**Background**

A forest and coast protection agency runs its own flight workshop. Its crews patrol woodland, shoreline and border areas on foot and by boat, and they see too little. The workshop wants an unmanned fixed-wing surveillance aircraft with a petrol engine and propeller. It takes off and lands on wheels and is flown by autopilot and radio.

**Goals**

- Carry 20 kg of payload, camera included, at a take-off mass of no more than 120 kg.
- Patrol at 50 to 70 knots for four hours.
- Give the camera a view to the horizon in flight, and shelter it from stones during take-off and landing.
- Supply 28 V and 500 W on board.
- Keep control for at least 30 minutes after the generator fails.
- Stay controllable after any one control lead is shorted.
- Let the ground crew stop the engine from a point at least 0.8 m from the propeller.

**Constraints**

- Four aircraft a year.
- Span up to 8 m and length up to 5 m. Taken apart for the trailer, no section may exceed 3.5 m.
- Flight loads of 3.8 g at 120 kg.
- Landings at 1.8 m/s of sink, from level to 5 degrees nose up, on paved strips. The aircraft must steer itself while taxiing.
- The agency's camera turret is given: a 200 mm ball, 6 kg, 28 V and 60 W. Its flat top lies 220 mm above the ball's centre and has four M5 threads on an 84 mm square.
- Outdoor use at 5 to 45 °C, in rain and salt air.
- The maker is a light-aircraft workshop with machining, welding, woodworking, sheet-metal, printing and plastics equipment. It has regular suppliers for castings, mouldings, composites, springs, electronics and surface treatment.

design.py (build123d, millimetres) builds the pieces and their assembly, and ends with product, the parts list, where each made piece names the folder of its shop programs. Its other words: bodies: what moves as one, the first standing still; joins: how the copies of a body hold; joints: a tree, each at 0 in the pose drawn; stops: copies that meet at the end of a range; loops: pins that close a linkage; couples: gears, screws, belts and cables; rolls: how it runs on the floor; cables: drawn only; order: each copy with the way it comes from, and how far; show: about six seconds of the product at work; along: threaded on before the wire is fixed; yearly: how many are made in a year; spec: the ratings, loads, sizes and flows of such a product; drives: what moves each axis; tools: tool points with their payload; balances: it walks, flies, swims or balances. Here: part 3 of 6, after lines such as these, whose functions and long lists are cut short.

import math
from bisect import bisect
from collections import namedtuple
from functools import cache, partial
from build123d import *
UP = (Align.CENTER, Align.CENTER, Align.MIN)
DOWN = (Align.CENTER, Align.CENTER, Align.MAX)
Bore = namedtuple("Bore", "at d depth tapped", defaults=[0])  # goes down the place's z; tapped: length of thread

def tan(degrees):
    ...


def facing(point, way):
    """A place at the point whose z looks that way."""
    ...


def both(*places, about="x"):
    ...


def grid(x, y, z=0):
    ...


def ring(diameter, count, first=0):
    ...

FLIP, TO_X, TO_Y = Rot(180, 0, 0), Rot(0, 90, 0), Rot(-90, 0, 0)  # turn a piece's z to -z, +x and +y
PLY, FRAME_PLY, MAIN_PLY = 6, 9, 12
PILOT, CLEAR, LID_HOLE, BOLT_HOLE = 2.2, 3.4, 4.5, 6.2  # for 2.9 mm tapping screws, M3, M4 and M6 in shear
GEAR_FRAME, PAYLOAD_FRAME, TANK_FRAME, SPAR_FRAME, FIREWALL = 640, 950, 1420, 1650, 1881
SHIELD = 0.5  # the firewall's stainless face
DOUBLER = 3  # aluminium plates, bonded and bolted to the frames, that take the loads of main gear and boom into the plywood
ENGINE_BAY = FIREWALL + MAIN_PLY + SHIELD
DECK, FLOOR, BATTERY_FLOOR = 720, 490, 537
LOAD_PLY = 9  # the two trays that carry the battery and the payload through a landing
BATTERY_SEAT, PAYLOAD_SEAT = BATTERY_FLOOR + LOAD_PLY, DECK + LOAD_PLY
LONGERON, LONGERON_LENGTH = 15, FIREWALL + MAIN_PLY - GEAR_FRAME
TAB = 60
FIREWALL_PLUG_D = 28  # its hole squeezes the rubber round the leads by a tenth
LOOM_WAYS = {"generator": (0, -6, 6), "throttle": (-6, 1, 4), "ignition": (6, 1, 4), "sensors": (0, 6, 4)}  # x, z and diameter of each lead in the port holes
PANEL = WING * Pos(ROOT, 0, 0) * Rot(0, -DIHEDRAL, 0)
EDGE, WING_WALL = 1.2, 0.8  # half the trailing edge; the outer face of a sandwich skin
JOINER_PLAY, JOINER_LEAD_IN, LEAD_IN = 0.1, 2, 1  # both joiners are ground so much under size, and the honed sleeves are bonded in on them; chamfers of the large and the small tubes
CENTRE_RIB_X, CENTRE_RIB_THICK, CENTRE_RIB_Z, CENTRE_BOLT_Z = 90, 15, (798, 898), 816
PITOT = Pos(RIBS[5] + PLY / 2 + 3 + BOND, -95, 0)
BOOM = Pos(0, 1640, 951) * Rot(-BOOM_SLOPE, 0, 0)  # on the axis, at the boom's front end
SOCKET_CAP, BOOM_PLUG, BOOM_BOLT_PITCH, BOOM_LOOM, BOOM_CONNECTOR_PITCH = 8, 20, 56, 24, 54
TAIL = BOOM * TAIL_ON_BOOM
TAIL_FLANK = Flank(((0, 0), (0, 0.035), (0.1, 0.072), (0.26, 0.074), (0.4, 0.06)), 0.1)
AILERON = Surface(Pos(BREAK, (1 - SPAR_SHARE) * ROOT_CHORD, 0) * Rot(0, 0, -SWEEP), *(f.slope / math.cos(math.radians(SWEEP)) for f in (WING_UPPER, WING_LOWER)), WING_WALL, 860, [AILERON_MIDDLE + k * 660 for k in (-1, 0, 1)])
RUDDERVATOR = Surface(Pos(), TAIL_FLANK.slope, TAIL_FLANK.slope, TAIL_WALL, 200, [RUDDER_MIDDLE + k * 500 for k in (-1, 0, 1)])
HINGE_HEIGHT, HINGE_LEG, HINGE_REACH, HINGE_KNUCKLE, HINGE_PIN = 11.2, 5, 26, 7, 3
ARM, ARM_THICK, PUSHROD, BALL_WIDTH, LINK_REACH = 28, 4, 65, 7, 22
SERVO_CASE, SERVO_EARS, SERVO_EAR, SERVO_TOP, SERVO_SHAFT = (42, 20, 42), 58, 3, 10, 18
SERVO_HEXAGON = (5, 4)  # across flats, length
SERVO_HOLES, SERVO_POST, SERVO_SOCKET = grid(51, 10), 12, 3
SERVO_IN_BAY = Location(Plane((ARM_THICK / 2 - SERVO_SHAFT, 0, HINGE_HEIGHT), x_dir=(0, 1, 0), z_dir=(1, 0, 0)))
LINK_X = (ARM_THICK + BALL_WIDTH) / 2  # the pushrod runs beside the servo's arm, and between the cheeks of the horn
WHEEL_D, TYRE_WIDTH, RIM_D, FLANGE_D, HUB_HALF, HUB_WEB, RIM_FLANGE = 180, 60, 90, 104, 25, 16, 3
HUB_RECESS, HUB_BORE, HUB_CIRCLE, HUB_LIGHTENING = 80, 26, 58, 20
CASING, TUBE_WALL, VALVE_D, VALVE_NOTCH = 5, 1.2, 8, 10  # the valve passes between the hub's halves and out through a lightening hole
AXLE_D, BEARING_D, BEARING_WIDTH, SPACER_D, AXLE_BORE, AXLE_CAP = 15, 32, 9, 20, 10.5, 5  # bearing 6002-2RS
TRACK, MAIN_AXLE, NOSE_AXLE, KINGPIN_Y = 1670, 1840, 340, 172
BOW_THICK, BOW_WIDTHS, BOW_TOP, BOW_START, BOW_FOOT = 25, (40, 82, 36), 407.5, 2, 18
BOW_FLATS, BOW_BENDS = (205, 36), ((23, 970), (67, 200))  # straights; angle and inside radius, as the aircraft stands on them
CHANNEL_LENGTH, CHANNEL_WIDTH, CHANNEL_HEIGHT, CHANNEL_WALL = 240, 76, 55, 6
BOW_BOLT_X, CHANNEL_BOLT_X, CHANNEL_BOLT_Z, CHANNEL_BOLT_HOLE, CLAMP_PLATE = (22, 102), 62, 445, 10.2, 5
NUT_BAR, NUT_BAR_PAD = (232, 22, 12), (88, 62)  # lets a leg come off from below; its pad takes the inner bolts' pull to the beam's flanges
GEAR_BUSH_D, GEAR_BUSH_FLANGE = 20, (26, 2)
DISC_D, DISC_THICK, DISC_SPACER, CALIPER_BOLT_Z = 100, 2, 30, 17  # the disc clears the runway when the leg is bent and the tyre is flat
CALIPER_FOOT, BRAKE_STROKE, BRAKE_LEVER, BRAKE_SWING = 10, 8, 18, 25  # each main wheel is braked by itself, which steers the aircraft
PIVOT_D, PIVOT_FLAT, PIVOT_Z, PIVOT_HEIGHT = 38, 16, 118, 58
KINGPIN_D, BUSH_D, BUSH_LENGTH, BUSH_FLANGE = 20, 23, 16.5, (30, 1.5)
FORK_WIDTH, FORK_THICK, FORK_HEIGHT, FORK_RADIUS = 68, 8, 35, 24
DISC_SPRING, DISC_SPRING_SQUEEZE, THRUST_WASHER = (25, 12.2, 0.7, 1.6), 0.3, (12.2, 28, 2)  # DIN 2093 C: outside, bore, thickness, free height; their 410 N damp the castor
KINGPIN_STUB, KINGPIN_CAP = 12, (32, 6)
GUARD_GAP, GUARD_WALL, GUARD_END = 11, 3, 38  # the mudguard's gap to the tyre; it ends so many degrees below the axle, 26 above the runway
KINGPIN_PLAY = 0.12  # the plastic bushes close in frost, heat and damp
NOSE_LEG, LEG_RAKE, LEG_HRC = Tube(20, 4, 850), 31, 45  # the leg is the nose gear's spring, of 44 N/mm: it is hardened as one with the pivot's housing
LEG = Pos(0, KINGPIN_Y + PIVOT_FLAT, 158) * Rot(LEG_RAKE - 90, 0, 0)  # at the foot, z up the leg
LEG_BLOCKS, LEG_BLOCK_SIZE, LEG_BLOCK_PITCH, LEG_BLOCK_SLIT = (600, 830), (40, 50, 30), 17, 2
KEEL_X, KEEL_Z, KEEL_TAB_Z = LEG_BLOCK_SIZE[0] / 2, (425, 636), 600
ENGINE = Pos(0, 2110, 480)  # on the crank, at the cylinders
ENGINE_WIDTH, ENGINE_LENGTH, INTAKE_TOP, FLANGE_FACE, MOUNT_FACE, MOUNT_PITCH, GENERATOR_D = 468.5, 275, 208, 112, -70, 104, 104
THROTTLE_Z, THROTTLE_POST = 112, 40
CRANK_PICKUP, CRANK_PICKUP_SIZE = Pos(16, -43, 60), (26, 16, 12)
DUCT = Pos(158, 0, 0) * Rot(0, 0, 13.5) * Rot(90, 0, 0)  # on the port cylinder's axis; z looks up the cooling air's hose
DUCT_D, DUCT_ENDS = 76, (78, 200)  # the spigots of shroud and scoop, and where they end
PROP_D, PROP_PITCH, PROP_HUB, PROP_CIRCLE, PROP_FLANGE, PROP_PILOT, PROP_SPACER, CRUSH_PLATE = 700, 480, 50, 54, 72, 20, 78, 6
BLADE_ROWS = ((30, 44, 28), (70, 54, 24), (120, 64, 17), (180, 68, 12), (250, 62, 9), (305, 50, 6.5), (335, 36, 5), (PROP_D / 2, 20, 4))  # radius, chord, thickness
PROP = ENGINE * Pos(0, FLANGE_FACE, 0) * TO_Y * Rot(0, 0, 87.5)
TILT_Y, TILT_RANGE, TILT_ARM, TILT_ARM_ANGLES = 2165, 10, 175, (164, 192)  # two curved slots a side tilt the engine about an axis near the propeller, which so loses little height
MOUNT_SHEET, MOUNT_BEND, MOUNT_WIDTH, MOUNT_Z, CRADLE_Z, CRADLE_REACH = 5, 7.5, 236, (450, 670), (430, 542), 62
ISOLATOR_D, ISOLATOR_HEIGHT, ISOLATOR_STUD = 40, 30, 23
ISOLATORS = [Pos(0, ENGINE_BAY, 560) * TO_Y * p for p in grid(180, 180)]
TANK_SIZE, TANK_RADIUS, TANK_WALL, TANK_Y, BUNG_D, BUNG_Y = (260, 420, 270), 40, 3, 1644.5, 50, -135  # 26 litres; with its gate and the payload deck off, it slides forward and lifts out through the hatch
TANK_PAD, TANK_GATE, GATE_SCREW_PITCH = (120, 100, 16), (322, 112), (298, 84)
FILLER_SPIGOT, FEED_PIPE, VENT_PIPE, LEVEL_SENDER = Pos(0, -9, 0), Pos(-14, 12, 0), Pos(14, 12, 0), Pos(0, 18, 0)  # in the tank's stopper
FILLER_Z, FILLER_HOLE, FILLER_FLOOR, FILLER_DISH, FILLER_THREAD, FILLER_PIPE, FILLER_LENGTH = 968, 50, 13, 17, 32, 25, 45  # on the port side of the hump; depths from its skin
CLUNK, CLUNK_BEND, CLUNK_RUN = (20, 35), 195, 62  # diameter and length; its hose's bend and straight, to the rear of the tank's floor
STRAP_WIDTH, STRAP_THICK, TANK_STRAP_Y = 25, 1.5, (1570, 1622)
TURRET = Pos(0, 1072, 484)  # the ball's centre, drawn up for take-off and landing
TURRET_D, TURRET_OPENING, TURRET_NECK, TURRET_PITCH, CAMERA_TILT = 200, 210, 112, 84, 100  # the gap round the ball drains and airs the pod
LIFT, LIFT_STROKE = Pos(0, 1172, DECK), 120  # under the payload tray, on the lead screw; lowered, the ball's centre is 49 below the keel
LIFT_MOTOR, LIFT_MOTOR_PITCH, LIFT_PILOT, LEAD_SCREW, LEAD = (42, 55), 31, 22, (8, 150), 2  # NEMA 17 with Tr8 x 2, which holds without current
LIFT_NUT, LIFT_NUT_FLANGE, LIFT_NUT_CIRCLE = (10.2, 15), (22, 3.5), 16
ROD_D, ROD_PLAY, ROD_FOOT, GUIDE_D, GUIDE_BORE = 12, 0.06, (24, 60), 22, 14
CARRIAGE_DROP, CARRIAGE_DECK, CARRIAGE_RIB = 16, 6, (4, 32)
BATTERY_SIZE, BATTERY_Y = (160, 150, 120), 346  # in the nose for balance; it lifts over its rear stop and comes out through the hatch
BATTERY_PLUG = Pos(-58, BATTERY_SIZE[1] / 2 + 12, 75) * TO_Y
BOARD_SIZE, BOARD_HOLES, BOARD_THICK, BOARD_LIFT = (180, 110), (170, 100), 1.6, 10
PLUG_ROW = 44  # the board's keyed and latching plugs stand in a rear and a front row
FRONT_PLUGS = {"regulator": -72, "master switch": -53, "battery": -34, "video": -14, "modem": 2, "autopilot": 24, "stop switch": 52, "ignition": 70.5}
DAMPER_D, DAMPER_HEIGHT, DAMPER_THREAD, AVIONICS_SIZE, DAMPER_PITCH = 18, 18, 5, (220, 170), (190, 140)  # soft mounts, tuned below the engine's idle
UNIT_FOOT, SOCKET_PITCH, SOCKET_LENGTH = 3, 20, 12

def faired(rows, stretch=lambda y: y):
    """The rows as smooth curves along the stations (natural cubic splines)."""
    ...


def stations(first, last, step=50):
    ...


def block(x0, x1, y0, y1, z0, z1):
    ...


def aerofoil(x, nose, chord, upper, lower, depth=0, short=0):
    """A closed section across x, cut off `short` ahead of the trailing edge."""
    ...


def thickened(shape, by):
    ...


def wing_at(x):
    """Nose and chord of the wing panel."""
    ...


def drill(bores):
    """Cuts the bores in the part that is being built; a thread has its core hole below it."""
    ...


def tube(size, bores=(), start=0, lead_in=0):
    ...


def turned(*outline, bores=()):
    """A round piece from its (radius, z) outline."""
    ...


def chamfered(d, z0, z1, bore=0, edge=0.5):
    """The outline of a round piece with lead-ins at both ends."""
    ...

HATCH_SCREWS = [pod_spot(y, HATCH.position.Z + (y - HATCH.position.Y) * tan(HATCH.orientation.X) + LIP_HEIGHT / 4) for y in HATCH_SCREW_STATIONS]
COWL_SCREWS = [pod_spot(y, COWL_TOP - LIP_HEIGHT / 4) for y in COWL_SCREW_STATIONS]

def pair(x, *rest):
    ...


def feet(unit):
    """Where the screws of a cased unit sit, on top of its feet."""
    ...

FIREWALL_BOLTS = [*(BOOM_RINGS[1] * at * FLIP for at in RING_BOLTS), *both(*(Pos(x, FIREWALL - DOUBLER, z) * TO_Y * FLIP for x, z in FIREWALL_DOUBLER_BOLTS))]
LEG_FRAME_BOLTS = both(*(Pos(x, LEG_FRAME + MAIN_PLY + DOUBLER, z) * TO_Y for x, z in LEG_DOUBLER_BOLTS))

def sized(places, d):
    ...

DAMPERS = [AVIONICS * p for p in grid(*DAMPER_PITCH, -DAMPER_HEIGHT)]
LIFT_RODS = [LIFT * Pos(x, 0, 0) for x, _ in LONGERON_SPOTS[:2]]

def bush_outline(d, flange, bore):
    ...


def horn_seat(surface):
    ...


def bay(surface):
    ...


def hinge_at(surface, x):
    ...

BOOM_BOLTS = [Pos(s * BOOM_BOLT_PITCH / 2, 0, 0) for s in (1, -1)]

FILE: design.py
# ======== Landing gear

def bow_stations():
    """Places along the middle of the main leg, x along it: its start, both ends of each bend and the axle."""
    places = [Pos(BOW_START, 0, BOW_TOP - BOW_THICK / 2)]
    for straight, (angle, radius) in zip(BOW_FLATS, BOW_BENDS):
        places.append(places[-1] * Pos(straight, 0, 0))
        places.append(places[-1] * Pos(0, 0, -radius - BOW_THICK / 2) * Rot(0, angle, 0) * Pos(0, 0, radius + BOW_THICK / 2))
    return [*places, places[-1] * Pos(places[-1].position.Z - WHEEL_D / 2, 0, 0)]


BOW = bow_stations()
BOW_AXLE = BOW[-1] * Pos(0, 0, BOW_THICK / 2)  # on the outer face, z outward
BOW_KNEE = BOW[2] * Pos(BOW_FLATS[1] / 2, 0, BOW_THICK / 2)
BOW_FACE = BOW_AXLE.position.X
BOW_TAPER = [(x, BOW_WIDTHS[k] / 2) for x, k in ((BOW_START, 0), (CHANNEL_LENGTH / 2, 1), (BOW[1].position.X, 1), (BOW[3].position.X, 2), (BOW_FACE + 5, 2))]  # x, half width; a leg gives about 46 N/mm
CALIPER_SCREWS = [BOW_AXLE * Pos(-CALIPER_BOLT_Z, y, -BOW_THICK) * FLIP for y in (12, -12)]
KNEE_SCREWS = [BOW_KNEE * Pos(x, 0, -BOW_THICK) * FLIP for x in (11, -11)]
BOW_BORES = [Bore(BOW_AXLE, AXLE_BORE, BOW_THICK + 1), *(Bore(Pos(x, 0, BOW_TOP), AXLE_BORE, BOW_THICK + 1) for x in BOW_BOLT_X), *(Bore(at, 5.5, BOW_THICK + 1) for at in CALIPER_SCREWS + KNEE_SCREWS)]


def make_main_leg():
    foot = BOW[-1] * Pos(BOW_FOOT, 0, 0)
    edge = lambda at, side: (lambda p: (p.X, p.Z))((at * Pos(0, 0, side * BOW_THICK / 2)).position)
    _, root, tip = (w / 2 for w in BOW_WIDTHS)
    with BuildPart() as leg:
        with BuildSketch(Plane.XZ):
            with BuildLine():
                for side in (1, -1):
                    for k, (_, radius) in enumerate(BOW_BENDS):
                        Line(edge(BOW[2 * k], side), edge(BOW[2 * k + 1], side))
                        RadiusArc(edge(BOW[2 * k + 1], side), edge(BOW[2 * k + 2], side), radius + BOW_THICK * (side > 0))
                    Line(edge(BOW[4], side), edge(foot, side))
                Line(edge(BOW[0], 1), edge(BOW[0], -1))
                Line(edge(foot, 1), edge(foot, -1))
            make_face()
        extrude(amount=root + 1, both=True)
        with BuildSketch():
            Polygon(*((x, -w) for x, w in BOW_TAPER), *BOW_TAPER[::-1], align=None)
        extrude(amount=BOW_TOP + 5, mode=Mode.INTERSECT)
        with BuildSketch(Plane(BOW[-1])):
            Rectangle(BOW_FOOT + 1, 3 * tip, align=(Align.MIN, Align.CENTER))
            Circle(BOW_FOOT, mode=Mode.SUBTRACT)
        extrude(amount=BOW_THICK, both=True, mode=Mode.SUBTRACT)
        drill(BOW_BORES)
    return leg.part


BOW_BOLTS = [Pos(s * x, 0, 0) for s in (1, -1) for x in BOW_BOLT_X]
BEAM_BOLTS = [facing((x, s * CHANNEL_WIDTH / 2, CHANNEL_BOLT_Z - BOW_TOP), (0, s, 0)) for s in (1, -1) for x in (CHANNEL_BOLT_X, -CHANNEL_BOLT_X)]
BEAM_BORES = [*(Bore(at * FLIP, AXLE_BORE, CHANNEL_WALL + 4) for at in BOW_BOLTS), *(Bore(at, CHANNEL_BOLT_HOLE, CHANNEL_WALL + 4) for at in BEAM_BOLTS)]
GEAR_BUSH_OUTLINE = bush_outline(GEAR_BUSH_D, GEAR_BUSH_FLANGE, CHANNEL_BOLT_HOLE)


def make_gear_beam():
    """Bonded and bolted between the two doublers, metal on metal."""
    with BuildPart() as beam:
        Box(CHANNEL_LENGTH, CHANNEL_WIDTH, CHANNEL_HEIGHT, align=UP)
        with Locations((0, 0, CHANNEL_WALL)):
            Box(CHANNEL_LENGTH, CHANNEL_WIDTH - 2 * CHANNEL_WALL, CHANNEL_HEIGHT, align=UP, mode=Mode.SUBTRACT)
        drill(BEAM_BORES)
    return beam.part


NUT_BAR_BORES = [Bore(at * FLIP, 10, NUT_BAR[2] + 8, NUT_BAR[2] + 4) for at in BOW_BOLTS]


def nut_bar_outline():
    with BuildSketch() as outline:
        Rectangle(*NUT_BAR[:2])
        Rectangle(*NUT_BAR_PAD)
        fillet(outline.vertices(), 8)
    return outline.sketch


def make_nut_bar():
    with BuildPart() as bar:
        extrude(nut_bar_outline(), amount=NUT_BAR[2])
        drill(NUT_BAR_BORES)
    return bar.part


def make_gear_bush():
    """Bonded in a frame; the beam's bolt draws it tight against the doubler."""
    return turned(*GEAR_BUSH_OUTLINE)


def make_clamp_plate():
    with BuildPart() as plate:
        with BuildSketch():
            RectangleRounded(CHANNEL_LENGTH, BOW_WIDTHS[0] - 8, 10)
            with Locations(*BOW_BOLTS):
                Circle(AXLE_BORE / 2, mode=Mode.SUBTRACT)
        extrude(amount=CLAMP_PLATE)
    return plate.part


SEAT, SEAT_D = HUB_WEB - BEARING_WIDTH, BEARING_D - 0.02  # N7 for bearing 6002
HUB_OUTLINE = [(HUB_BORE / 2, 0), (RIM_D / 2 - 1, 0), (RIM_D / 2, 1), (RIM_D / 2, HUB_HALF - RIM_FLANGE), (FLANGE_D / 2 - 0.5, HUB_HALF - RIM_FLANGE), (FLANGE_D / 2, HUB_HALF - RIM_FLANGE + 0.5), (FLANGE_D / 2, HUB_HALF - 0.5), (FLANGE_D / 2 - 0.5, HUB_HALF),
               (HUB_RECESS / 2, HUB_HALF), (HUB_RECESS / 2, HUB_WEB), (BEARING_D / 2 + 0.5, HUB_WEB), (SEAT_D / 2, HUB_WEB - 0.5), (SEAT_D / 2, SEAT), (HUB_BORE / 2, SEAT)]
HUB_BOLTS = ring(HUB_CIRCLE, 3)
HUB_BORES = [Bore(Pos(0, 0, HUB_WEB) * at, d, HUB_WEB + 1) for places, d in ((HUB_BOLTS, 5.5), (ring(HUB_CIRCLE, 3, 60), HUB_LIGHTENING)) for at in places]
JOURNAL = AXLE_D - 0.02
AXLE_SHOULDER = TRACK / 2 - HUB_WEB - BOW_FACE
MAIN_AXLE_OUTLINE = [(AXLE_BORE / 2, 0), (13.5, 0), (14, 0.5), (14, 6), (SPACER_D / 2, 16), (SPACER_D / 2, AXLE_SHOULDER), (JOURNAL / 2, AXLE_SHOULDER), *chamfered(JOURNAL, 0, AXLE_SHOULDER + 2 * HUB_WEB - 0.3, AXLE_BORE)[3:]]
NOSE_AXLE_OUTLINE = chamfered(JOURNAL, 0.15 - FORK_WIDTH / 2, FORK_WIDTH / 2 - 0.15, AXLE_BORE)
BEARING_SPACER_OUTLINE = chamfered(SPACER_D, -SEAT, SEAT, AXLE_D + 0.2, 0.3)
HUB_RING_OUTLINE = chamfered(HUB_BORE - 0.02, 0.3 - SEAT, SEAT - 0.3, SPACER_D + 2)
AXLE_CAP_OUTLINE = chamfered(SPACER_D, 0, AXLE_CAP, AXLE_BORE)
FORK_SPACER_OUTLINE = chamfered(SPACER_D, HUB_WEB, FORK_WIDTH / 2, AXLE_D + 0.2, 0.3)

def make_hub_half():
    with BuildPart() as half:
        add(turned(*HUB_OUTLINE, bores=HUB_BORES))
        add(block(-FLANGE_D / 2, -HUB_CIRCLE / 2, -VALVE_NOTCH / 2, VALVE_NOTCH / 2, 0, VALVE_NOTCH / 2), mode=Mode.SUBTRACT)
    return half.part


def make_hub_ring():
    """Centres the two halves on each other by the bores that are cut with their bearing seats."""
    return turned(*HUB_RING_OUTLINE)


def make_main_axle():
    return turned(*MAIN_AXLE_OUTLINE)


def make_nose_axle():
    return turned(*NOSE_AXLE_OUTLINE)


def make_bearing_spacer():
    return turned(*BEARING_SPACER_OUTLINE)


def make_axle_cap():
    return turned(*AXLE_CAP_OUTLINE)


def make_fork_spacer():
    return turned(*FORK_SPACER_OUTLINE)


def tyre_section(inset, seat):
    """What lies inset under the tyre's outside, down to the radius seat."""
    r, w, bead = WHEEL_D / 2 - inset, TYRE_WIDTH / 2 - inset, HUB_HALF - RIM_FLANGE + 0.5 - inset  # the air presses the beads onto the flanges
    with BuildSketch(Plane.XZ) as outline:
        with BuildLine():
            wall = Spline((FLANGE_D / 2, bead), (WHEEL_D / 2 - 22, w), (r - 6, 0.72 * w), (r, 0), (r - 6, -0.72 * w), (WHEEL_D / 2 - 22, -w), (FLANGE_D / 2, -bead))
            Polyline(wall @ 1, (seat, -bead), (seat, bead), wall @ 0)
        make_face()
    return outline.sketch


def make_tyre():
    """Open between its wire beads, which are a tight fit on the rim."""
    seat = RIM_D / 2 - 0.6
    with BuildPart() as tyre:
        revolve(tyre_section(0, seat), Axis.Z)
        revolve(tyre_section(CASING, seat - 1), Axis.Z, mode=Mode.SUBTRACT)
    return tyre.part


def make_inner_tube():
    """Its bent valve is brass, and the way through it is left out"""
    elbow, seat = Pos(-HUB_CIRCLE / 2, 0, 0), RIM_D / 2 + 0.05
    with BuildPart() as inner_tube:
        revolve(tyre_section(CASING + 0.05, seat), Axis.Z)
        with Locations(elbow * TO_X):
            Cylinder(VALVE_D / 2, (RIM_D - HUB_CIRCLE) / 2 + 3, align=DOWN)
        with Locations(elbow * Pos(0, 0, -VALVE_NOTCH / 2)):
            Cylinder(VALVE_D / 2 + 0.5, HUB_HALF + 8, align=UP)
        revolve(tyre_section(CASING + TUBE_WALL, seat + TUBE_WALL), Axis.Z, mode=Mode.SUBTRACT)
    return inner_tube.part


def make_brake_disc():
    with BuildPart() as disc:
        with BuildSketch():
            Circle(DISC_D / 2)
            Circle(18, mode=Mode.SUBTRACT)
            with Locations(*HUB_BOLTS):
                Circle(2.75, mode=Mode.SUBTRACT)
            with Locations(*ring(HUB_CIRCLE, 3, 60)):
                Circle(6, mode=Mode.SUBTRACT)
        extrude(amount=DISC_THICK)
    return disc.part


DISC_FACE = AXLE_SHOULDER - DISC_SPACER - DISC_THICK  # from the leg's outer face
CALIPER_BORES = [Bore(BOW_AXLE.inverse() * at * Pos(0, 0, -BOW_THICK), 5, CALIPER_FOOT) for at in CALIPER_SCREWS]
ACTUATOR_BORES = [Bore(BOW_KNEE.inverse() * at * Pos(0, 0, -BOW_THICK), 5, 12) for at in KNEE_SCREWS]
BRAKE_PIVOT = Pos(-DISC_D / 2 - 7, 18, 7) * TO_Y  # on the caliper's side
BRAKE_ROD = Pos(52, 0, 13) * TO_X  # where it leaves the actuator


def make_brake_caliper():
    with BuildPart() as caliper:
        with BuildSketch():
            with Locations((-CALIPER_BOLT_Z - 14, 0)):
                RectangleRounded(44, 36, 6)
        extrude(amount=CALIPER_FOOT)
        with BuildSketch():
            with Locations((-DISC_D / 2, 0)):
                RectangleRounded(28, 36, 3)
        extrude(amount=DISC_FACE + DISC_THICK + 9)
        with Locations((0, 0, DISC_FACE - 0.3)):
            Cylinder(DISC_D / 2 + 1.5, DISC_THICK + 0.6, align=UP, mode=Mode.SUBTRACT)
        drill([*CALIPER_BORES, Bore(BRAKE_PIVOT, 6.06, 12), Bore(FLIP, 29, CALIPER_FOOT)])
    return caliper.part


def make_brake_lever():
    """The caliper's lever, with the shaft of the cam that closes the pads."""
    with BuildPart() as lever:
        with BuildSketch(Plane.XY.offset(0.2)):
            Circle(5)
            SlotCenterPoint((0, -BRAKE_LEVER / 2), (0, -BRAKE_LEVER), 6)
        extrude(amount=3)
        with Locations((0, 0, 0.2)):
            Cylinder(3, 12, align=DOWN)
    return lever.part


def make_brake_actuator():
    with BuildPart() as actuator:
        with BuildSketch():
            RectangleRounded(BOW_FLATS[1], 42, 4)
        extrude(amount=20)
        with Locations(BRAKE_ROD):
            Cylinder(6, 42, align=DOWN)
        drill([*ACTUATOR_BORES, Bore(BRAKE_ROD, 5.06, 24 + BRAKE_STROKE)])
    return actuator.part


LEG_BORES = [Bore(Pos(NOSE_LEG.d / 2 + 1, 0, z) * TO_X, BOLT_HOLE, NOSE_LEG.d + 2) for z in LEG_BLOCKS]  # on the neutral axis
ON_LEG_BLOCKS = [LEG * Pos(0, 0, z) * Rot(0, 0, turn) for z, turn in zip(LEG_BLOCKS, (0, 180))]  # the leg bears on the side of each that is not slit
LEG_BLOCK_BOLTS = [Pos(LEG_BLOCK_SIZE[0] / 2, k * LEG_BLOCK_PITCH, 0) * TO_X for k in (-1, 0, 1)]
LEG_BLOCK_BORES = [Bore(Pos(0, 0, LEG_BLOCK_SIZE[2] / 2), NOSE_LEG.d + 0.05, LEG_BLOCK_SIZE[2] + 1), *(Bore(at, d, LEG_BLOCK_SIZE[0] + 1) for at, d in zip(LEG_BLOCK_BOLTS, (BOLT_HOLE, BOLT_HOLE, 5.5)))]
KEEL_BOLTS = [place * Pos(FRAME_PLY, 0, 0) * at for place in ON_LEG_BLOCKS for at in LEG_BLOCK_BOLTS[:2]]
PINCH_BOLTS = [place * LEG_BLOCK_BOLTS[2] for place in ON_LEG_BLOCKS]  # across the slit, bearing on the block alone


def make_nose_leg():
    with BuildPart() as leg:
        add(tube(NOSE_LEG._replace(length=NOSE_LEG.length + NOSE_LEG.d), LEG_BORES, -NOSE_LEG.d))
        split(bisect_by=Plane((0, 0, 0), z_dir=(0, tan(LEG_RAKE), 1)))
    return leg.part


def make_leg_block():
    with BuildPart() as leg_block:
        Box(*LEG_BLOCK_SIZE)
        Box(LEG_BLOCK_SLIT, *LEG_BLOCK_SIZE[1:], align=(Align.CENTER, Align.MIN, Align.CENTER), mode=Mode.SUBTRACT)
        drill(LEG_BLOCK_BORES)
    return leg_block.part


def make_keel_plate():
    first, spot = GEAR_FRAME + FRAME_PLY, lambda at: (at.position.Y, at.position.Z)
    with BuildPart() as plate:
        with BuildSketch(Plane.YZ):
            Polygon((first, KEEL_Z[0]), (PAYLOAD_FRAME, KEEL_Z[0]), (PAYLOAD_FRAME, KEEL_Z[1]), (first, KEEL_Z[1]), align=None)
            with Locations(((first + PAYLOAD_FRAME) / 2, KEEL_TAB_Z)):
                Rectangle(PAYLOAD_FRAME - first + 2 * FRAME_PLY - 1, TAB)
            for y, z, radius in ((first + 88, KEEL_TAB_Z - 30, 44), (PAYLOAD_FRAME - 88, KEEL_Z[0] + 62, 42)):
                with Locations((y, z)):
                    Circle(radius, mode=Mode.SUBTRACT)
            with Locations(*map(spot, PINCH_BOLTS)):
                Circle(7, mode=Mode.SUBTRACT)
            with Locations(*map(spot, KEEL_BOLTS)):
                Circle(BOLT_HOLE / 2, mode=Mode.SUBTRACT)
        extrude(amount=FRAME_PLY / 2, both=True)
    return plate.part


FORK_BOTTOM = WHEEL_D / 2 - FORK_HEIGHT / 2
PIVOT_OUTLINE = chamfered(PIVOT_D, PIVOT_Z, PIVOT_Z + PIVOT_HEIGHT, BUSH_D)
KINGPIN_SEAT, SPRING_SEAT = PIVOT_Z - BUSH_FLANGE[1], PIVOT_Z + PIVOT_HEIGHT + BUSH_FLANGE[1] + THRUST_WASHER[2]
KINGPIN_SHOULDER, KINGPIN_TOP = PIVOT_Z + PIVOT_HEIGHT + 0.5, SPRING_SEAT + 2 * (DISC_SPRING[3] - DISC_SPRING_SQUEEZE)  # the cap seats on the top, which sets the springs' force
KINGPIN_OUTLINE = [
    *chamfered(PIVOT_D, FORK_BOTTOM, KINGPIN_SEAT)[:-1], ((KINGPIN_D - KINGPIN_PLAY) / 2, KINGPIN_SEAT), *chamfered(KINGPIN_D - KINGPIN_PLAY, 0, KINGPIN_SHOULDER)[3:-1],
    (KINGPIN_STUB / 2, KINGPIN_SHOULDER), *chamfered(KINGPIN_STUB, 0, KINGPIN_TOP, edge=0.3)[3:],
]
KINGPIN_BORES = [Bore(Pos(0, 0, KINGPIN_TOP), 6, 18, 13)]
KINGPIN_CAP_OUTLINE = chamfered(KINGPIN_CAP[0], 0, KINGPIN_CAP[1], 6.5, 1)


def with_flat(outline, bores=()):
    """A turned piece with a flat at its back to weld to."""
    with BuildPart() as part:
        add(turned(*outline, bores=bores))
        add(block(-PIVOT_D, PIVOT_D, PIVOT_FLAT, PIVOT_D, 0, 2 * PIVOT_Z), mode=Mode.SUBTRACT)
    return part.part


def make_pivot_housing():
    return with_flat(PIVOT_OUTLINE)


def make_kingpin():
    return with_flat(KINGPIN_OUTLINE, KINGPIN_BORES)


def make_kingpin_cap():
    return turned(*KINGPIN_CAP_OUTLINE)


def make_disc_spring():
    """Drawn free, and so into what it presses on."""
    outside, bore, thickness, high = DISC_SPRING
    return turned((outside / 2, 0), (outside / 2, thickness), (bore / 2, high), (bore / 2, high - thickness))


def flanged_bush(bore, outside, length, flange):
    """Its flange lies on z = 0."""
    d, thickness = flange
    return turned((bore / 2, thickness), (bore / 2, thickness - length), (outside / 2, thickness - length), (outside / 2, 0), (d / 2, 0), (d / 2, thickness))


FORK_REACH = NOSE_AXLE - KINGPIN_Y
FORK_END = FORK_REACH + FORK_HEIGHT / 2
GUARD_SCREWS = both(*(Pos(FORK_WIDTH / 2 + FORK_THICK, y, 0) * TO_X for y in (-22, -40)))  # on the fork's outer faces, from the axle
FORK_BORES = [Bore(Pos(FORK_WIDTH / 2 + FORK_THICK, FORK_REACH, 0) * TO_X, AXLE_BORE, FORK_WIDTH + 2 * FORK_THICK), *(Bore(Pos(0, FORK_REACH, 0) * at, 4, FORK_THICK + 1, FORK_THICK + 1) for at in GUARD_SCREWS)]


def channel(width, back, way, thickness, radius, length):
    """The section of a sheet bent to a U, its outside `width` across x and its back at y."""
    with BuildSketch() as u:
        with Locations((0, back + way * length)):
            RectangleRounded(width, 2 * length, radius + thickness)
            RectangleRounded(width - 2 * thickness, 2 * (length - thickness), radius, mode=Mode.SUBTRACT)
    return u.sketch


def make_nose_fork():
    with BuildPart() as fork:
        extrude(channel(FORK_WIDTH + 2 * FORK_THICK, PIVOT_FLAT, 1, FORK_THICK, FORK_RADIUS, FORK_REACH), amount=FORK_HEIGHT / 2, both=True)
        add(block(-FORK_WIDTH, FORK_WIDTH, 0, FORK_END, -FORK_HEIGHT, FORK_HEIGHT), mode=Mode.INTERSECT)
        drill(FORK_BORES)
    return fork.part


def make_mudguard():
    """Round the rear of the nose wheel, with its cheeks outside the fork: it catches the stones that would rise to the turret."""
    inside, half = WHEEL_D / 2 + GUARD_GAP, FORK_WIDTH / 2 + FORK_THICK
    with BuildPart() as guard:
        with BuildSketch(Plane.YZ):
            Circle(inside + GUARD_WALL)
            Polygon((-50, -12), (-15, -12), (-15, 20), (64, 20), *((y, -y * tan(GUARD_END)) for y in (64, 110)), (110, 110), (0, 110), (-50, 20), align=None, mode=Mode.INTERSECT)
        extrude(amount=half + GUARD_WALL, both=True)
        Cylinder(inside, 2 * half, rotation=(0, 90, 0), mode=Mode.SUBTRACT)
        drill([Bore(at * Pos(0, 0, GUARD_WALL + 1), LID_HOLE, GUARD_WALL + 2) for at in GUARD_SCREWS])
    return guard.part


# ======== Power plant

MOUNT_BACK, CRADLE_BACK = ENGINE_BAY + ISOLATOR_HEIGHT, ENGINE.position.Y + MOUNT_FACE
CRADLE_WIDTH = MOUNT_WIDTH - 2 * MOUNT_SHEET
PIVOT = (TILT_Y, ENGINE.position.Z)
ENGINE_BOLTS = [Pos(0, MOUNT_FACE, 0) * TO_Y * FLIP * p for p in grid(MOUNT_PITCH, MOUNT_PITCH)]


def on_index(arm, tilt=0):
    angle = math.radians(arm - tilt)
    return PIVOT[0] + TILT_ARM * math.cos(angle), PIVOT[1] + TILT_ARM * math.sin(angle)


def make_engine_mount():
    (low, high), rim = MOUNT_Z, 16
    (y0, z0), (y1, z1) = on_index(TILT_ARM_ANGLES[1]), on_index(TILT_ARM_ANGLES[0], TILT_RANGE)
    with BuildPart() as mount:
        extrude(channel(MOUNT_WIDTH, MOUNT_BACK, 1, MOUNT_SHEET, MOUNT_BEND, 150), amount=high + 10)
        with BuildSketch(Plane.YZ) as side:
            Polygon((MOUNT_BACK - 1, low), (MOUNT_BACK + 34, low), (y0 - rim, z0 - rim), (y1 + rim, z0 - rim), (y1 + rim, z1 + rim), (MOUNT_BACK + 34, high), (MOUNT_BACK - 1, high), align=None)
            fillet(side.vertices().group_by(Axis.X)[-1], 12)
            for arm in TILT_ARM_ANGLES:
                SlotArc(Edge.make_three_point_arc(*(on_index(arm, TILT_RANGE * k / 2) for k in range(3))), 8.2, mode=Mode.SUBTRACT)
        extrude(amount=MOUNT_WIDTH, both=True, mode=Mode.INTERSECT)
        drill([*(Bore(at * Pos(0, 0, ISOLATOR_HEIGHT + 10), 9, 20) for at in ISOLATORS), Bore(Pos(0, MOUNT_BACK + 10, (low + high) / 2) * TO_Y, 164, 20)])
    return mount.part


def make_engine_cradle():
    (low, high), z = CRADLE_Z, PIVOT[1]
    with BuildPart() as cradle:
        with BuildSketch(Plane.XY.offset(low)):
            add(channel(CRADLE_WIDTH, CRADLE_BACK, -1, MOUNT_SHEET, MOUNT_BEND, 150))
        extrude(amount=high - low)
        with BuildSketch(Plane.YZ):
            with Locations((CRADLE_BACK, (low + high) / 2)):
                RectangleRounded(2 * CRADLE_REACH, high - low + 0.2, 10)
            with Locations(*map(on_index, TILT_ARM_ANGLES)):
                Circle(4.1, mode=Mode.SUBTRACT)
        extrude(amount=CRADLE_WIDTH, both=True, mode=Mode.INTERSECT)
        with BuildSketch(Plane.XZ.offset(-CRADLE_BACK)):
            with Locations((0, z)):
                RectangleRounded(MOUNT_PITCH + 30, MOUNT_PITCH + 30, 15)
        extrude(amount=MOUNT_SHEET)
        drill([*(Bore(ENGINE * at * Pos(0, 0, 5), 9, 10) for at in ENGINE_BOLTS), Bore(Pos(0, CRADLE_BACK + 5, z) * TO_Y, GENERATOR_D + 4, 10)])
    return cradle.part


THROTTLE_SERVO = Location(Plane((THROTTLE_POST + SERVO_EAR, 0, THROTTLE_Z), x_dir=(0, 1, 0), z_dir=(-1, 0, 0)))
ENGINE_BORES = [*(Bore(at, 8, 16) for at in ENGINE_BOLTS), *(Bore(THROTTLE_SERVO * at * Pos(0, 0, SERVO_EAR) * FLIP, 3, 10) for at in SERVO_HOLES)]


def make_engine():
    """An air-cooled opposed twin with its generator, carburettor and plug caps."""
    with BuildPart() as engine:
        with BuildSketch(Plane.XZ):
            RectangleRounded(116, 120, 25)
        extrude(amount=-MOUNT_FACE - 8, both=True)
        with BuildSketch(Plane.XZ.offset(-MOUNT_FACE)):
            RectangleRounded(MOUNT_PITCH + 24, MOUNT_PITCH + 24, 12)
        extrude(amount=-16)
        with Locations(Pos(0, MOUNT_FACE, 0) * TO_Y):
            Cylinder(GENERATOR_D / 2, ENGINE_LENGTH - FLANGE_FACE + MOUNT_FACE, align=DOWN)
            Cylinder(28, FLANGE_FACE - MOUNT_FACE - 22, align=UP)
        fins = [p for x, r in zip(range(112, 192, 8), (50,) * 8 + (47, 44)) for p in ((x, 36), (x, r), (x + 3, r), (x + 3, 36))]
        with BuildSketch():
            Polygon((0, 0), (0, 42), (104, 42), (104, 36), *fins, (192, 36), (192, 40), (205, 34), (214, 20), (214, 9), (ENGINE_WIDTH / 2, 7), (ENGINE_WIDTH / 2, 0), align=None)
            mirror(about=Plane.YZ)
        revolve(axis=Axis.X)
        Cylinder(22, INTAKE_TOP - 68, align=UP)
        with Locations((0, 0, 70)):
            Box(64, 64, 24)
        with Locations((0, 0, THROTTLE_Z)):
            Box(44, SERVO_EARS + 2, 30)
        with Locations(*[(THROTTLE_POST, s * (SERVO_EARS / 2 - 3.3), THROTTLE_Z) for s in (1, -1)]):
            Box(20, 8.6, 20, align=(Align.MAX, Align.CENTER, Align.CENTER))
        drill([*ENGINE_BORES, Bore(Pos(30, 0, THROTTLE_Z) * TO_X, 8.1, 60), Bore(Pos(0, FLANGE_FACE, 0) * TO_Y, 30.1, 70)])
    return engine.part


def make_cylinder_shroud():
    """For the port cylinder: the air comes in at the front, and can leave only through the fins, by a slot at the back."""
    with BuildPart() as shroud:
        for wall, mode in ((0, Mode.ADD), (0.8, Mode.SUBTRACT)):
            with BuildSketch():
                Polygon((108 + wall, 0), (108 + wall, 51 - wall), (172, 51 - wall), (206 - wall, 41 - wall), (206 - wall, 0), align=None)
            revolve(axis=Axis.X, mode=mode)
            with Locations(DUCT):
                Cylinder(DUCT_D / 2 - wall, DUCT_ENDS[0], align=UP, mode=mode)
            if mode == Mode.ADD:
                drill([Bore(Pos(114, 0, 0) * TO_X, 72, 10), Bore(Pos(210, 0, 0) * TO_X, 68, 10)])
        add(block(114, 200, 30, 60, -22, 22), mode=Mode.SUBTRACT)
    return shroud.part


def make_crank_pickup():
    """Two Hall sensors over the crank, one for the ignition and one for the autopilot; the leads of the heads' thermocouples end here too."""
    with BuildPart() as pickup:
        Box(*CRANK_PICKUP_SIZE, align=UP)
        fillet(pickup.edges().filter_by(Axis.Z), 3)
    return pickup.part


def make_air_filter():
    with BuildPart() as air_filter:
        with Locations((0, 0, INTAKE_TOP)):
            Cylinder(66.5, 68, align=DOWN)
        fillet(air_filter.edges().filter_by(GeomType.CIRCLE), 6)
    return air_filter.part


def make_silencer():
    """For the port cylinder; the can lies behind it."""
    with BuildPart() as silencer:
        with Locations((109, 84, 0)):
            Cylinder(29, 98, rotation=(0, 90, 0))
        fillet(silencer.edges().filter_by(GeomType.CIRCLE), 8)
        with Locations(Pos(82, 30, 0) * TO_Y):
            Cylinder(16, 40, align=UP)
            Cylinder(11, 135, align=UP)
        Cylinder(42, 400, rotation=(0, 90, 0), mode=Mode.SUBTRACT)
        drill([Bore(Pos(82, 165, 0) * TO_Y, 19, 50)])
    return silencer.part


PROP_BOLTS = ring(PROP_CIRCLE, 6)
FLANGE_BORES = [Bore(at, 8, 18) for at in PROP_BOLTS]


def make_crankshaft():
    return turned((0, -69.9), (15, -69.9), (15, -18), (PROP_FLANGE / 2, -18), (PROP_FLANGE / 2, 0), (PROP_PILOT / 2, 0), (PROP_PILOT / 2, 6), (0, 6), bores=FLANGE_BORES)


def make_throttle_shaft():
    start = SERVO_SHAFT - SERVO_HEXAGON[1]
    with BuildPart() as shaft:
        add(turned((0, start), (6, start), (6, 20.9), (4, 20.9), (4, 65.1), (6, 65.1), (6, 69), (0, 69)))
        key_socket(SERVO_SHAFT, *SERVO_HEXAGON)
        with BuildSketch(Plane.XY.offset(66)):
            SlotCenterPoint((0, 9), (0, 18), 8)
        extrude(amount=3)
    return shaft.part


PROP_SPACER_OUTLINE = [*chamfered(PROP_FLANGE, 0, PROP_SPACER, PROP_PILOT + 0.05)[:-1], (PROP_PILOT / 2 + 4.95, PROP_SPACER), *chamfered(PROP_PILOT + 9.9, 0, PROP_SPACER + 10, PROP_PILOT + 0.05)[3:]]
PROP_SPACER_BORES = [Bore(Pos(0, 0, PROP_SPACER) * at, d, PROP_SPACER + 1) for places, d in ((PROP_BOLTS, 8.5), (ring(PROP_CIRCLE - 4, 6, 30), 12)) for at in places]
CRUSH_PLATE_OUTLINE = chamfered(PROP_FLANGE + 4, 0, CRUSH_PLATE, PROP_PILOT, 1)
CRUSH_PLATE_BORES = [Bore(Pos(0, 0, CRUSH_PLATE) * at, 8.5, CRUSH_PLATE + 1) for at in PROP_BOLTS]


def make_propeller_spacer():
    return turned(*PROP_SPACER_OUTLINE, bores=PROP_SPACER_BORES)


def make_crush_plate():
    return turned(*CRUSH_PLATE_OUTLINE, bores=CRUSH_PLATE_BORES)


def make_propeller():
    def blade_section(r):
        chord, thick = blade_row(r)
        twist, share = math.degrees(math.atan(PROP_PITCH / (2 * math.pi * r))), (thick - 2 * EDGE) / (0.15 * chord)
        return Rot(180 - twist, 0, 0) * aerofoil(r, -0.45 * chord, chord, *(thickened(TAIL_FLANK, share * part) for part in (1.6, 0.8)))

    blade_row = faired(BLADE_ROWS)
    with BuildPart() as propeller:
        Cylinder(PROP_FLANGE / 2 + 6, PROP_HUB)
        with PolarLocations(0, 2):
            add(Solid.make_loft([blade_section(r) for r in stations(BLADE_ROWS[0][0], PROP_D / 2, 20)]))
        drill([Bore(Pos(0, 0, PROP_HUB / 2) * at, d, PROP_HUB) for at, d in [(Pos(), PROP_PILOT + 10), *sized(PROP_BOLTS, 8.2)]])
    return propeller.part


def make_isolator():
    with BuildPart() as isolator:
        Cylinder(ISOLATOR_D / 2, ISOLATOR_HEIGHT, align=UP)
        with Locations((0, 0, ISOLATOR_HEIGHT / 2)):
            Cylinder(4, ISOLATOR_HEIGHT + 2 * ISOLATOR_STUD)
    return isolator.part


DAMPER_BORES = [Bore(at, 4, DAMPER_THREAD) for at in (FLIP, Pos(0, 0, DAMPER_HEIGHT))]


def make_damper():
    with BuildPart() as damper:
        Cylinder(DAMPER_D / 2, DAMPER_HEIGHT, align=UP)
        drill(DAMPER_BORES)
    return damper.part


def tank_body(inset=0):
    with BuildPart() as body:
        Box(*(v - 2 * inset for v in TANK_SIZE))
        fillet(body.edges(), TANK_RADIUS - inset)
    return body.part


BUNG = Pos(0, BUNG_Y, TANK_SIZE[2] / 2)
TANK_BORES = [Bore(BUNG * Pos(0, 0, 1), BUNG_D, 12)]


def make_fuel_tank():
    with BuildPart() as tank:
        add(tank_body())
        add(tank_body(TANK_WALL), mode=Mode.SUBTRACT)
        drill(TANK_BORES)
    return tank.part


def make_tank_pad():
    with BuildPart() as pad:
        Box(*TANK_PAD, align=UP)
    return pad.part


def make_tank_stopper():
    """An expanding stopper with a spigot for the filler's hose, feed and vent pipes, and a level sender down to the floor."""
    r = BUNG_D / 2 + 0.7
    with BuildPart() as stopper:
        add(turned((0, -14), (r, -14), (r, 0), (r + 7, 0), (r + 7, 4), (0, 4)))
        for at, d, top, length in ((FILLER_SPIGOT, FILLER_PIPE, 26, 26), (FEED_PIPE, 6, 18, 48), (VENT_PIPE, 6, 18, 18), (LEVEL_SENDER, 6, 12, TANK_SIZE[2])):
            with Locations(at * Pos(0, 0, top)):
                Cylinder(d / 2, length, align=DOWN)
        drill([Bore(at * Pos(0, 0, 26), d, 60) for at, d in ((FILLER_SPIGOT, FILLER_PIPE - 3), (FEED_PIPE, 4), (VENT_PIPE, 4))])
    return stopper.part


def make_fuel_clunk():
    """A weighted felt on a soft hose from the feed pipe: it lies at the rear, where the fuel runs in a climb, and follows it."""
    d, length = CLUNK
    floor = TANK_WALL - TANK_SIZE[2] + d / 2 + 0.1
    with BuildPart() as clunk:
        with BuildLine(Plane.YZ) as path:
            FilletPolyline((0, -16), (0, floor), (CLUNK_BEND + CLUNK_RUN, floor), radius=CLUNK_BEND)
        with BuildSketch(Plane.XY.offset(-16)):
            Circle(4.5)
            Circle(2.8, mode=Mode.SUBTRACT)
        sweep(path=path.line)
        with Locations(Pos(0, CLUNK_BEND + CLUNK_RUN, floor) * TO_Y):
            Cylinder(d / 2, length, align=UP)
            Cylinder(2, length, align=UP, mode=Mode.SUBTRACT)  # the felt over its mouth is left out
    return clunk.part


def make_fuel_filler():
    """A flush cap on a threaded neck, with a spigot for the hose to the tank."""
    cap, neck, pipe, top = FILLER_HOLE / 2 - 2, FILLER_THREAD / 2, FILLER_PIPE / 2, 9 - FILLER_FLOOR
    with BuildPart() as filler:
        add(turned((0, top), (cap - 1, top), (cap, top - 1), (cap, -FILLER_FLOOR), (neck, -FILLER_FLOOR), (neck, -FILLER_DISH - 9), (pipe, -FILLER_DISH - 9), (pipe, -FILLER_LENGTH), (pipe - 1.5, -FILLER_LENGTH), (pipe - 1.5, top - 5), (0, top - 5)))
        with Locations((0, 0, top)):
            Box(24, 8, 3, align=DOWN, mode=Mode.SUBTRACT)
    return filler.part


def strap(width, top, bottom, radius):
    """Webbing drawn tight round a load and the tray under it, with its buckle on top."""
    with BuildPart() as band:
        for grow, mode in ((STRAP_THICK, Mode.ADD), (0, Mode.SUBTRACT)):
            with BuildSketch(Plane.XZ) as outline:
                with Locations((0, (top + bottom) / 2)):
                    Rectangle(width + 2 * grow, top - bottom + 2 * grow)
                fillet(outline.vertices().group_by(Axis.Y)[-1], radius + grow)
            extrude(amount=STRAP_WIDTH / 2, both=True, mode=mode)
        with Locations((0, 0, top + STRAP_THICK)):
            Box(40, STRAP_WIDTH + 6, 8, align=UP)
    return band.part


def make_tank_strap():
    return strap(TANK_SIZE[0], FLOOR + PLY + TANK_SIZE[2], FLOOR - LONGERON, TANK_RADIUS)


def make_battery_strap():
    return strap(BATTERY_SIZE[0], BATTERY_SEAT + BATTERY_SIZE[2], BATTERY_FLOOR, 6)


# ======== Equipment

def make_battery():
    with BuildPart() as battery:
        Box(*BATTERY_SIZE, align=UP)
        fillet(battery.edges().filter_by(Axis.Y), 6)
        with Locations(BATTERY_PLUG):
            Box(20, 12, 12, align=DOWN)
    return battery.part


def sockets(unit):
    """The mouths of a unit's sockets; z looks outward."""
    length, width, high = unit.size
    count = max(length // 25, 1)
    spots = [*((SOCKET_PITCH * (k - (count - 1) / 2), 0) for k in range(count)), *((x, 13) for x in unit.upper)]
    return [Pos(x, -width / 2 - SOCKET_LENGTH, high / 2 + 1 + z) * TO_Y * FLIP for x, z in spots]


def cased_unit(unit):
    """A case on two feet, with a row of locking sockets in its side."""
    length, width, high = unit.size
    with BuildPart() as case:
        with BuildSketch():
            RectangleRounded(length, width, 5)
        extrude(amount=high)
        chamfer(case.edges().group_by(Axis.Z)[-1], 1.5)
        with BuildSketch():
            RectangleRounded(length + 20, width - 6, 3)
        extrude(amount=UNIT_FOOT)
        with Locations(*sockets(unit)):
            Cylinder(6, SOCKET_LENGTH, align=DOWN)
        drill([Bore(unit.at.inverse() * at, CLEAR, UNIT_FOOT) for at in feet(unit)])
    return case.part


def make_power_board():
    with BuildPart() as board:
        with BuildSketch():
            RectangleRounded(*BOARD_SIZE, 3)
            with Locations(*grid(*BOARD_HOLES)):
                Circle(1.6, mode=Mode.SUBTRACT)
            with Locations(*pair(6.2, -PLUG_ROW - 3)), Locations((FRONT_PLUGS["battery"], 0)):
                Circle(1.5, mode=Mode.SUBTRACT)  # for the pegs of the battery's plug
        extrude(amount=BOARD_THICK)
    return board.part


def make_toggle_switch():
    with BuildPart() as switch:
        Box(29, 19, 20, align=DOWN)
        Cylinder(6, 12, align=UP)
        with Locations((0, 0, 8)):
            Cone(2, 3, 22, align=UP)
        with Locations(*grid(9.5, 10.5, -20)):
            Box(0.8, 6.3, 8, align=DOWN)
    return switch.part


TURRET_TOP = DECK - CARRIAGE_DROP - TURRET.position.Z
TURRET_CHEEK = 66
TURRET_BORES = [Bore(p, 5, 12) for p in grid(TURRET_PITCH, TURRET_PITCH, TURRET_TOP)]
ROD_LENGTH = DECK - FLOOR
GUIDE_LENGTH = ROD_LENGTH - FRAME_PLY - LIFT_STROKE - 2  # between the flanges of its bushes, which meet the tray and the foot
ROD_BORES = [Bore(Pos(), 5, 17, 12)]
GUIDES = [LIFT.inverse() * at * Pos(0, 0, -1) for at in LIFT_RODS]
GUIDE_BORES = [Bore(at, GUIDE_BORE, GUIDE_LENGTH + 6) for at in GUIDES]
LIFT_NUT_SEAT = Pos(0, 0, CARRIAGE_DECK - CARRIAGE_DROP)
LIFT_NUT_BORES = [Bore(LIFT_NUT_SEAT * at * FLIP, 3, LIFT_NUT_FLANGE[1]) for at in ring(LIFT_NUT_CIRCLE, 4, 45)]
LIFT_MOTOR_BORES = [Bore(p * FLIP, 3, 4.5) for p in grid(LIFT_MOTOR_PITCH, LIFT_MOTOR_PITCH)]


def make_lift_carriage():
    """A ribbed deck that the turret hangs from, with a guide for each rod and the nut between them."""
    turret, (wall, deep) = (LIFT.inverse() * TURRET).position.Y, CARRIAGE_RIB
    rod, front, back = GUIDES[0].position.X, turret - TURRET_PITCH / 2 - 10, LIFT_NUT_FLANGE[0] / 2 + 2 * wall
    with BuildPart() as carriage:
        with BuildSketch(Plane.XY.offset(CARRIAGE_DECK - CARRIAGE_DROP)) as deck:
            Polygon((66, front), (rod + 8, 0), (rod - 8, back), (8 - rod, back), (-rod - 8, 0), (-66, front), align=None)
        extrude(amount=-CARRIAGE_DECK - deep)
        with BuildSketch(Plane.XY.offset(-CARRIAGE_DROP)):
            add(offset(deck.sketch_local, -wall, kind=Kind.INTERSECTION, mode=Mode.PRIVATE))
            with Locations((0, front)):
                Rectangle(2 * 66 - 2 * wall, 4 * wall)
        extrude(amount=-deep, mode=Mode.SUBTRACT)
        with Locations(*GUIDES):
            Cylinder(GUIDE_D / 2, GUIDE_LENGTH, align=DOWN)
        windows = [Bore(Pos(x, y, 0), d, CARRIAGE_DROP + 1) for x, y, d in ((0, turret, 76), *pair(66, -20, 44), (0, 0, LEAD_SCREW[0] + 1))]
        screws = [Bore(LIFT.inverse() * TURRET * b.at * Pos(0, 0, CARRIAGE_DECK), 5.5, CARRIAGE_DECK) for b in TURRET_BORES] + [Bore(b.at * FLIP, CLEAR, CARRIAGE_DECK) for b in LIFT_NUT_BORES]
        drill([*windows, *screws, Bore(LIFT_NUT_SEAT, LIFT_NUT[0] + 0.3, 2), *GUIDE_BORES])
    return carriage.part


def make_lift_rod():
    return turned(*chamfered(ROD_D - ROD_PLAY, -ROD_LENGTH, 0, edge=LEAD_IN), bores=ROD_BORES)


def make_rod_foot():
    """Bonded on a floor longeron; the rod only stands in it, so that the payload deck lifts out whole."""
    with BuildPart() as foot:
        with BuildSketch():
            RectangleRounded(*ROD_FOOT, 6)
            Circle(ROD_D / 2 + 0.1, mode=Mode.SUBTRACT)
        extrude(amount=FRAME_PLY)
    return foot.part


def make_lift_motor():
    side, length = LIFT_MOTOR
    with BuildPart() as motor:
        Box(side, side, length, align=UP)
        chamfer(motor.edges().filter_by(Axis.Z), 4.5)
        Cylinder(LIFT_PILOT / 2, 2, align=DOWN)
        drill([*LIFT_MOTOR_BORES, Bore(Pos(0, 0, -2) * FLIP, LEAD_SCREW[0] + 0.06, 12)])
    return motor.part


def make_lift_nut():
    (d, length), (flange, thick) = LIFT_NUT, LIFT_NUT_FLANGE
    with BuildPart() as part:
        with Locations(LIFT_NUT_SEAT):
            Cylinder(flange / 2, thick, align=UP)
            with Locations((0, 0, -1.5)):
                Cylinder(d / 2, length, align=UP)
        drill([Bore(LIFT_NUT_SEAT * Pos(0, 0, length), LEAD_SCREW[0] + 0.1, 2 * length), *LIFT_NUT_BORES])
    return part.part


def make_turret_base():
    return turned((0, TURRET_NECK + 20), (20.1, TURRET_NECK + 20), (20.1, TURRET_NECK), (75, TURRET_NECK), (75, TURRET_TOP - 2), (73, TURRET_TOP), (0, TURRET_TOP), bores=TURRET_BORES)


def make_turret_yoke():
    r = TURRET_D / 2
    with BuildPart() as yoke:
        Sphere(r, rotation=(0, 90, 0))
        Cone(r - 0.5, 75, TURRET_NECK - 0.2, align=UP)
        Cylinder(20, TURRET_NECK + 19.8, align=UP)
        with BuildSketch(Plane.XY):
            Circle(r + 0.8)
            Rectangle(2 * TURRET_CHEEK + 1, 2 * r, align=(Align.CENTER, Align.MIN), mode=Mode.INTERSECT)
            Polygon((-TURRET_CHEEK - 0.5, 0), (TURRET_CHEEK + 0.5, 0), (TURRET_CHEEK + 0.5, r + 1), (-TURRET_CHEEK - 0.5, r + 1), align=None)
        revolve(axis=Axis.X, mode=Mode.SUBTRACT)
        Cylinder(10.05, 2 * TURRET_CHEEK + 24, rotation=(0, 90, 0), mode=Mode.SUBTRACT)
    return yoke.part


def make_turret_ball():
    r = TURRET_D / 2
    with BuildPart() as ball:
        Sphere(r, rotation=(0, 90, 0))
        Box(2 * TURRET_CHEEK, 2 * r, 2 * r + 2, mode=Mode.INTERSECT)
        Cylinder(10, 2 * TURRET_CHEEK + 23.6, rotation=(0, 90, 0))
        drill([Bore(Pos(x, 0, -r) * FLIP, d, 16) for x, d in ((22, 46), (-28, 36))])  # day and thermal windows
    return ball.part


# ======== Standard parts

HEADS = {3: (5.5, 3, 2.5), 4: (7, 4, 3), 5: (8.5, 5, 4), 6: (10, 6, 5), 8: (13, 8, 6)}  # ISO 4762: head, height, key
HEXAGONS = {3: (5.5, 2, 2.4, 4), 5: (8, 3.5, 4.7, 6.2), 6: (10, 4, 5.2, 7), 8: (13, 5.3, 6.8, 9.2), 10: (16, 6.4, 8.4, 11.4)}  # flats, bolt's head, nut, locknut
WASHERS = {3: (3.2, 7, 0.5), 4: (4.3, 9, 0.8), 5: (5.3, 10, 1), 6: (6.4, 12, 1.6), 8: (8.4, 16, 1.6), 10: (10.5, 20, 2)}  # ISO 7089
WEDGE, WEDGE_WASHERS = 2.5, {8: (8.7, 13.5), 10: (10.7, 16.6)}  # DIN 25201-4: a pair's thickness; bore, outside


def key_socket(top, flats, depth):
    with BuildSketch(Plane.XY.offset(top)) as socket:
        RegularPolygon(flats / 2, 6, major_radius=False)
    extrude(socket.sketch, amount=-depth, mode=Mode.SUBTRACT)


@cache
def cap_screw(d, length):
    head, high, key = HEADS[d]
    with BuildPart() as screw:
        add(turned((0, -length), (0.4 * d, -length), (d / 2, 0.1 * d - length), (d / 2, 0), (head / 2, 0), (head / 2, 0.9 * high), (0.45 * head, high), (0, high)))
        key_socket(high, key, 0.55 * high)
    return screw.part

@cache
def button_screw(length, d=4):
    head, high, key = 1.9 * d, 0.55 * d, {4: 2.5, 5: 3}[d]
    with BuildPart() as screw:
        add(turned((0, -length), (0.4 * d, -length), (d / 2, 0.1 * d - length), (d / 2, 0), (head / 2, 0), (head / 2, 0.15 * high), (0.41 * head, 0.6 * high), (0.4 * d, high), (0, high)))
        key_socket(high, key, 0.6 * high)
    return screw.part


@cache
def tapping_screw(length):
    with BuildPart() as screw:
        add(turned((0, -length), (0.3, -length), (1.45, 2.3 - length), (1.45, 0), (2.75, 0), (2.75, 1.4), (1.8, 2.4), (0, 2.4)))
        with Locations((0, 0, 2.4)):
            Box(3, 0.7, 1.2, align=DOWN, mode=Mode.SUBTRACT)
            Box(0.7, 3, 1.2, align=DOWN, mode=Mode.SUBTRACT)
    return screw.part


@cache
def hex_bolt(d, length):
    flats, high = HEXAGONS[d][:2]
    with BuildPart() as bolt:
        with BuildSketch():
            RegularPolygon(flats / 2, 6, major_radius=False)
        extrude(amount=high)
        Cylinder(d / 2, length, align=DOWN)
    return bolt.part


@cache
def nut(d, flats, high, collar=0):
    with BuildPart() as part:
        with BuildSketch():
            RegularPolygon(flats / 2, 6, major_radius=False)
        extrude(amount=high)
        if collar:
            Cylinder(0.46 * flats, collar, align=UP)
        drill([Bore(FLIP, d, high + collar)])
    return part.part


def locknut(d):
    return nut(d, HEXAGONS[d][0], *HEXAGONS[d][2:])


@cache
def bush(bore, outside, z0, z1):
    return turned((bore / 2, z0), (outside / 2, z0), (outside / 2, z1), (bore / 2, z1))


def washer(d):
    return bush(*WASHERS[d][:2], 0, WASHERS[d][2])


@cache
def pin(d, z0, z1):
    return turned(*chamfered(d, z0, z1, edge=0.1 * d))


def wedge_washer(d):
    return bush(*WEDGE_WASHERS[d], 0, WEDGE)


@cache
def anchor_nut(d, flange, high):
    return turned((d / 2, 0), (flange / 2, 0), (flange / 2, 1.5), (0.85 * d, 1.5), (0.85 * d, high), (d / 2, high))


@cache
def grommet(hole, bore, panel):
    """The panel's outer face lies on z = 0."""
    lip, rim = 1.8, hole / 2 + 2
    return turned((bore / 2, -panel - lip), (rim, -panel - lip), (rim, -panel), (hole / 2, -panel), (hole / 2, 0), (rim, 0), (rim, lip), (bore / 2, lip))


def make_firewall_grommet():
    """An oversize plug with a tight hole for each lead; its flange lies on the engine's side."""
    r, panel = FIREWALL_PLUG_D / 2, MAIN_PLY + SHIELD
    with BuildPart() as plug:
        add(turned((0, -panel - 2), (r - 2, -panel - 2), (r, -panel), (r, 0), (r + 2, 0), (r + 2, 2), (0, 2)))
        drill([Bore(Pos(x, -z, 2), d, panel + 4) for x, z, d in LOOM_WAYS.values()])
    return plug.part


# ======== Where the copies sit

def way(at, axis="z"):
    return [round(v, 6) for v in getattr(Plane(at), axis + "_dir")]


def point(at):
    return [round(v, 3) for v in at.position]


def lifted(places, z, turn=Rot()):
    return [at * Pos(0, 0, z) * turn for at in places]


def each(places, spots):
    return [at * spot for at in places for spot in spots]


SURFACES = ((PANEL, AILERON), (TAIL, RUDDERVATOR))  # copies are counted port, starboard; ailerons, then ruddervators
HINGES = [at for base, s in SURFACES for side in zip(*(both(base * s.edge * hinge_at(s, x)) for x in s.hinges)) for at in side]
HORNS = [at for base, s in SURFACES for at in both(base * horn_seat(s))]
BAYS = [at for base, s in SURFACES for at in both(base * bay(s), about="y")]
LINK_ENDS = [Location(Plane((LINK_X, y, HINGE_HEIGHT - ARM), x_dir=(0, aft, 0), z_dir=(1, 0, 0))) for y, aft in ((0, 1), (PUSHROD, -1))]
LINKS = [at for base, s in SURFACES for side in zip(*(both(base * bay(s) * end, about="y") for end in LINK_ENDS)) for at in side]
SERVOS = [*each(BAYS, [SERVO_IN_BAY]), ENGINE * THROTTLE_SERVO]
PANELS, TAILS, BOWS = both(PANEL), both(TAIL), both(Pos(0, MAIN_AXLE, 0), about="y")
BOOM_AXIS, KINGPIN, BEAM = BOOM * TO_Y, Pos(0, KINGPIN_Y, 0), Pos(0, MAIN_AXLE, BOW_TOP)
NOSE_GUARD = Pos(0, NOSE_AXLE, WHEEL_D / 2)
WHEELS = [*both(Pos(TRACK / 2, MAIN_AXLE, WHEEL_D / 2) * TO_X, about="y"), Pos(0, NOSE_AXLE, WHEEL_D / 2) * TO_X]
HUBS, AXLES = each(WHEELS, [Rot(), FLIP]), each(BOWS, [BOW_AXLE])
LID_SCREWS = both(*HATCH_SCREWS) + both(*COWL_SCREWS)
M3_WASHER, M4_WASHER, M5_WASHER, M6_WASHER, M8_WASHER, M10_WASHER = (size[2] for size in WASHERS.values())
FRAME_BUSHES = [facing((x, y, CENTRE_BOLT_Z), (0, out, 0)) for y, out in ((FIREWALL + MAIN_PLY, 1), (SPAR_FRAME, -1)) for x in (CENTRE_RIB_X, -CENTRE_RIB_X)]
GEAR_BUSHES = lifted(each([BEAM], BEAM_BOLTS), DOUBLER + MAIN_PLY)
DOUBLER_WASHERS = lifted(FIREWALL_BOLTS, -DOUBLER - MAIN_PLY - SHIELD, FLIP) + lifted(LEG_FRAME_BOLTS, -DOUBLER - MAIN_PLY, FLIP)
DAMPER_WASHERS = lifted(DAMPERS, -LOAD_PLY, FLIP) + lifted(DAMPERS, DAMPER_HEIGHT + PLY)
AXLE_WASHERS = lifted(AXLES, -BOW_THICK, FLIP) + [WHEELS[2] * turn * Pos(0, 0, FORK_WIDTH / 2 + FORK_THICK) for turn in (FLIP, Rot())]
LEG_WASHERS = lifted(each([BEAM], BOW_BOLTS), -BOW_THICK - CLAMP_PLATE, FLIP)
BOOM_WASHERS = lifted(each([BOOM_AXIS], BOOM_BOLTS), -SOCKET_CAP, FLIP)
ENGINE_WASHERS = lifted(each([ENGINE], ENGINE_BOLTS), MOUNT_SHEET)
PROP_WASHERS = lifted(each([PROP], PROP_BOLTS), PROP_SPACER + PROP_HUB + CRUSH_PLATE)
TILT_AXIS, TILT_CLAMPS = Pos(0, *PIVOT) * TO_X * FLIP, both(*(Pos(MOUNT_WIDTH / 2, *on_index(arm)) * TO_X for arm in TILT_ARM_ANGLES))
KEEL_GRIP, WING_PITOT = 2 * (KEEL_X + FRAME_PLY), wing_at(PITOT.position.X)
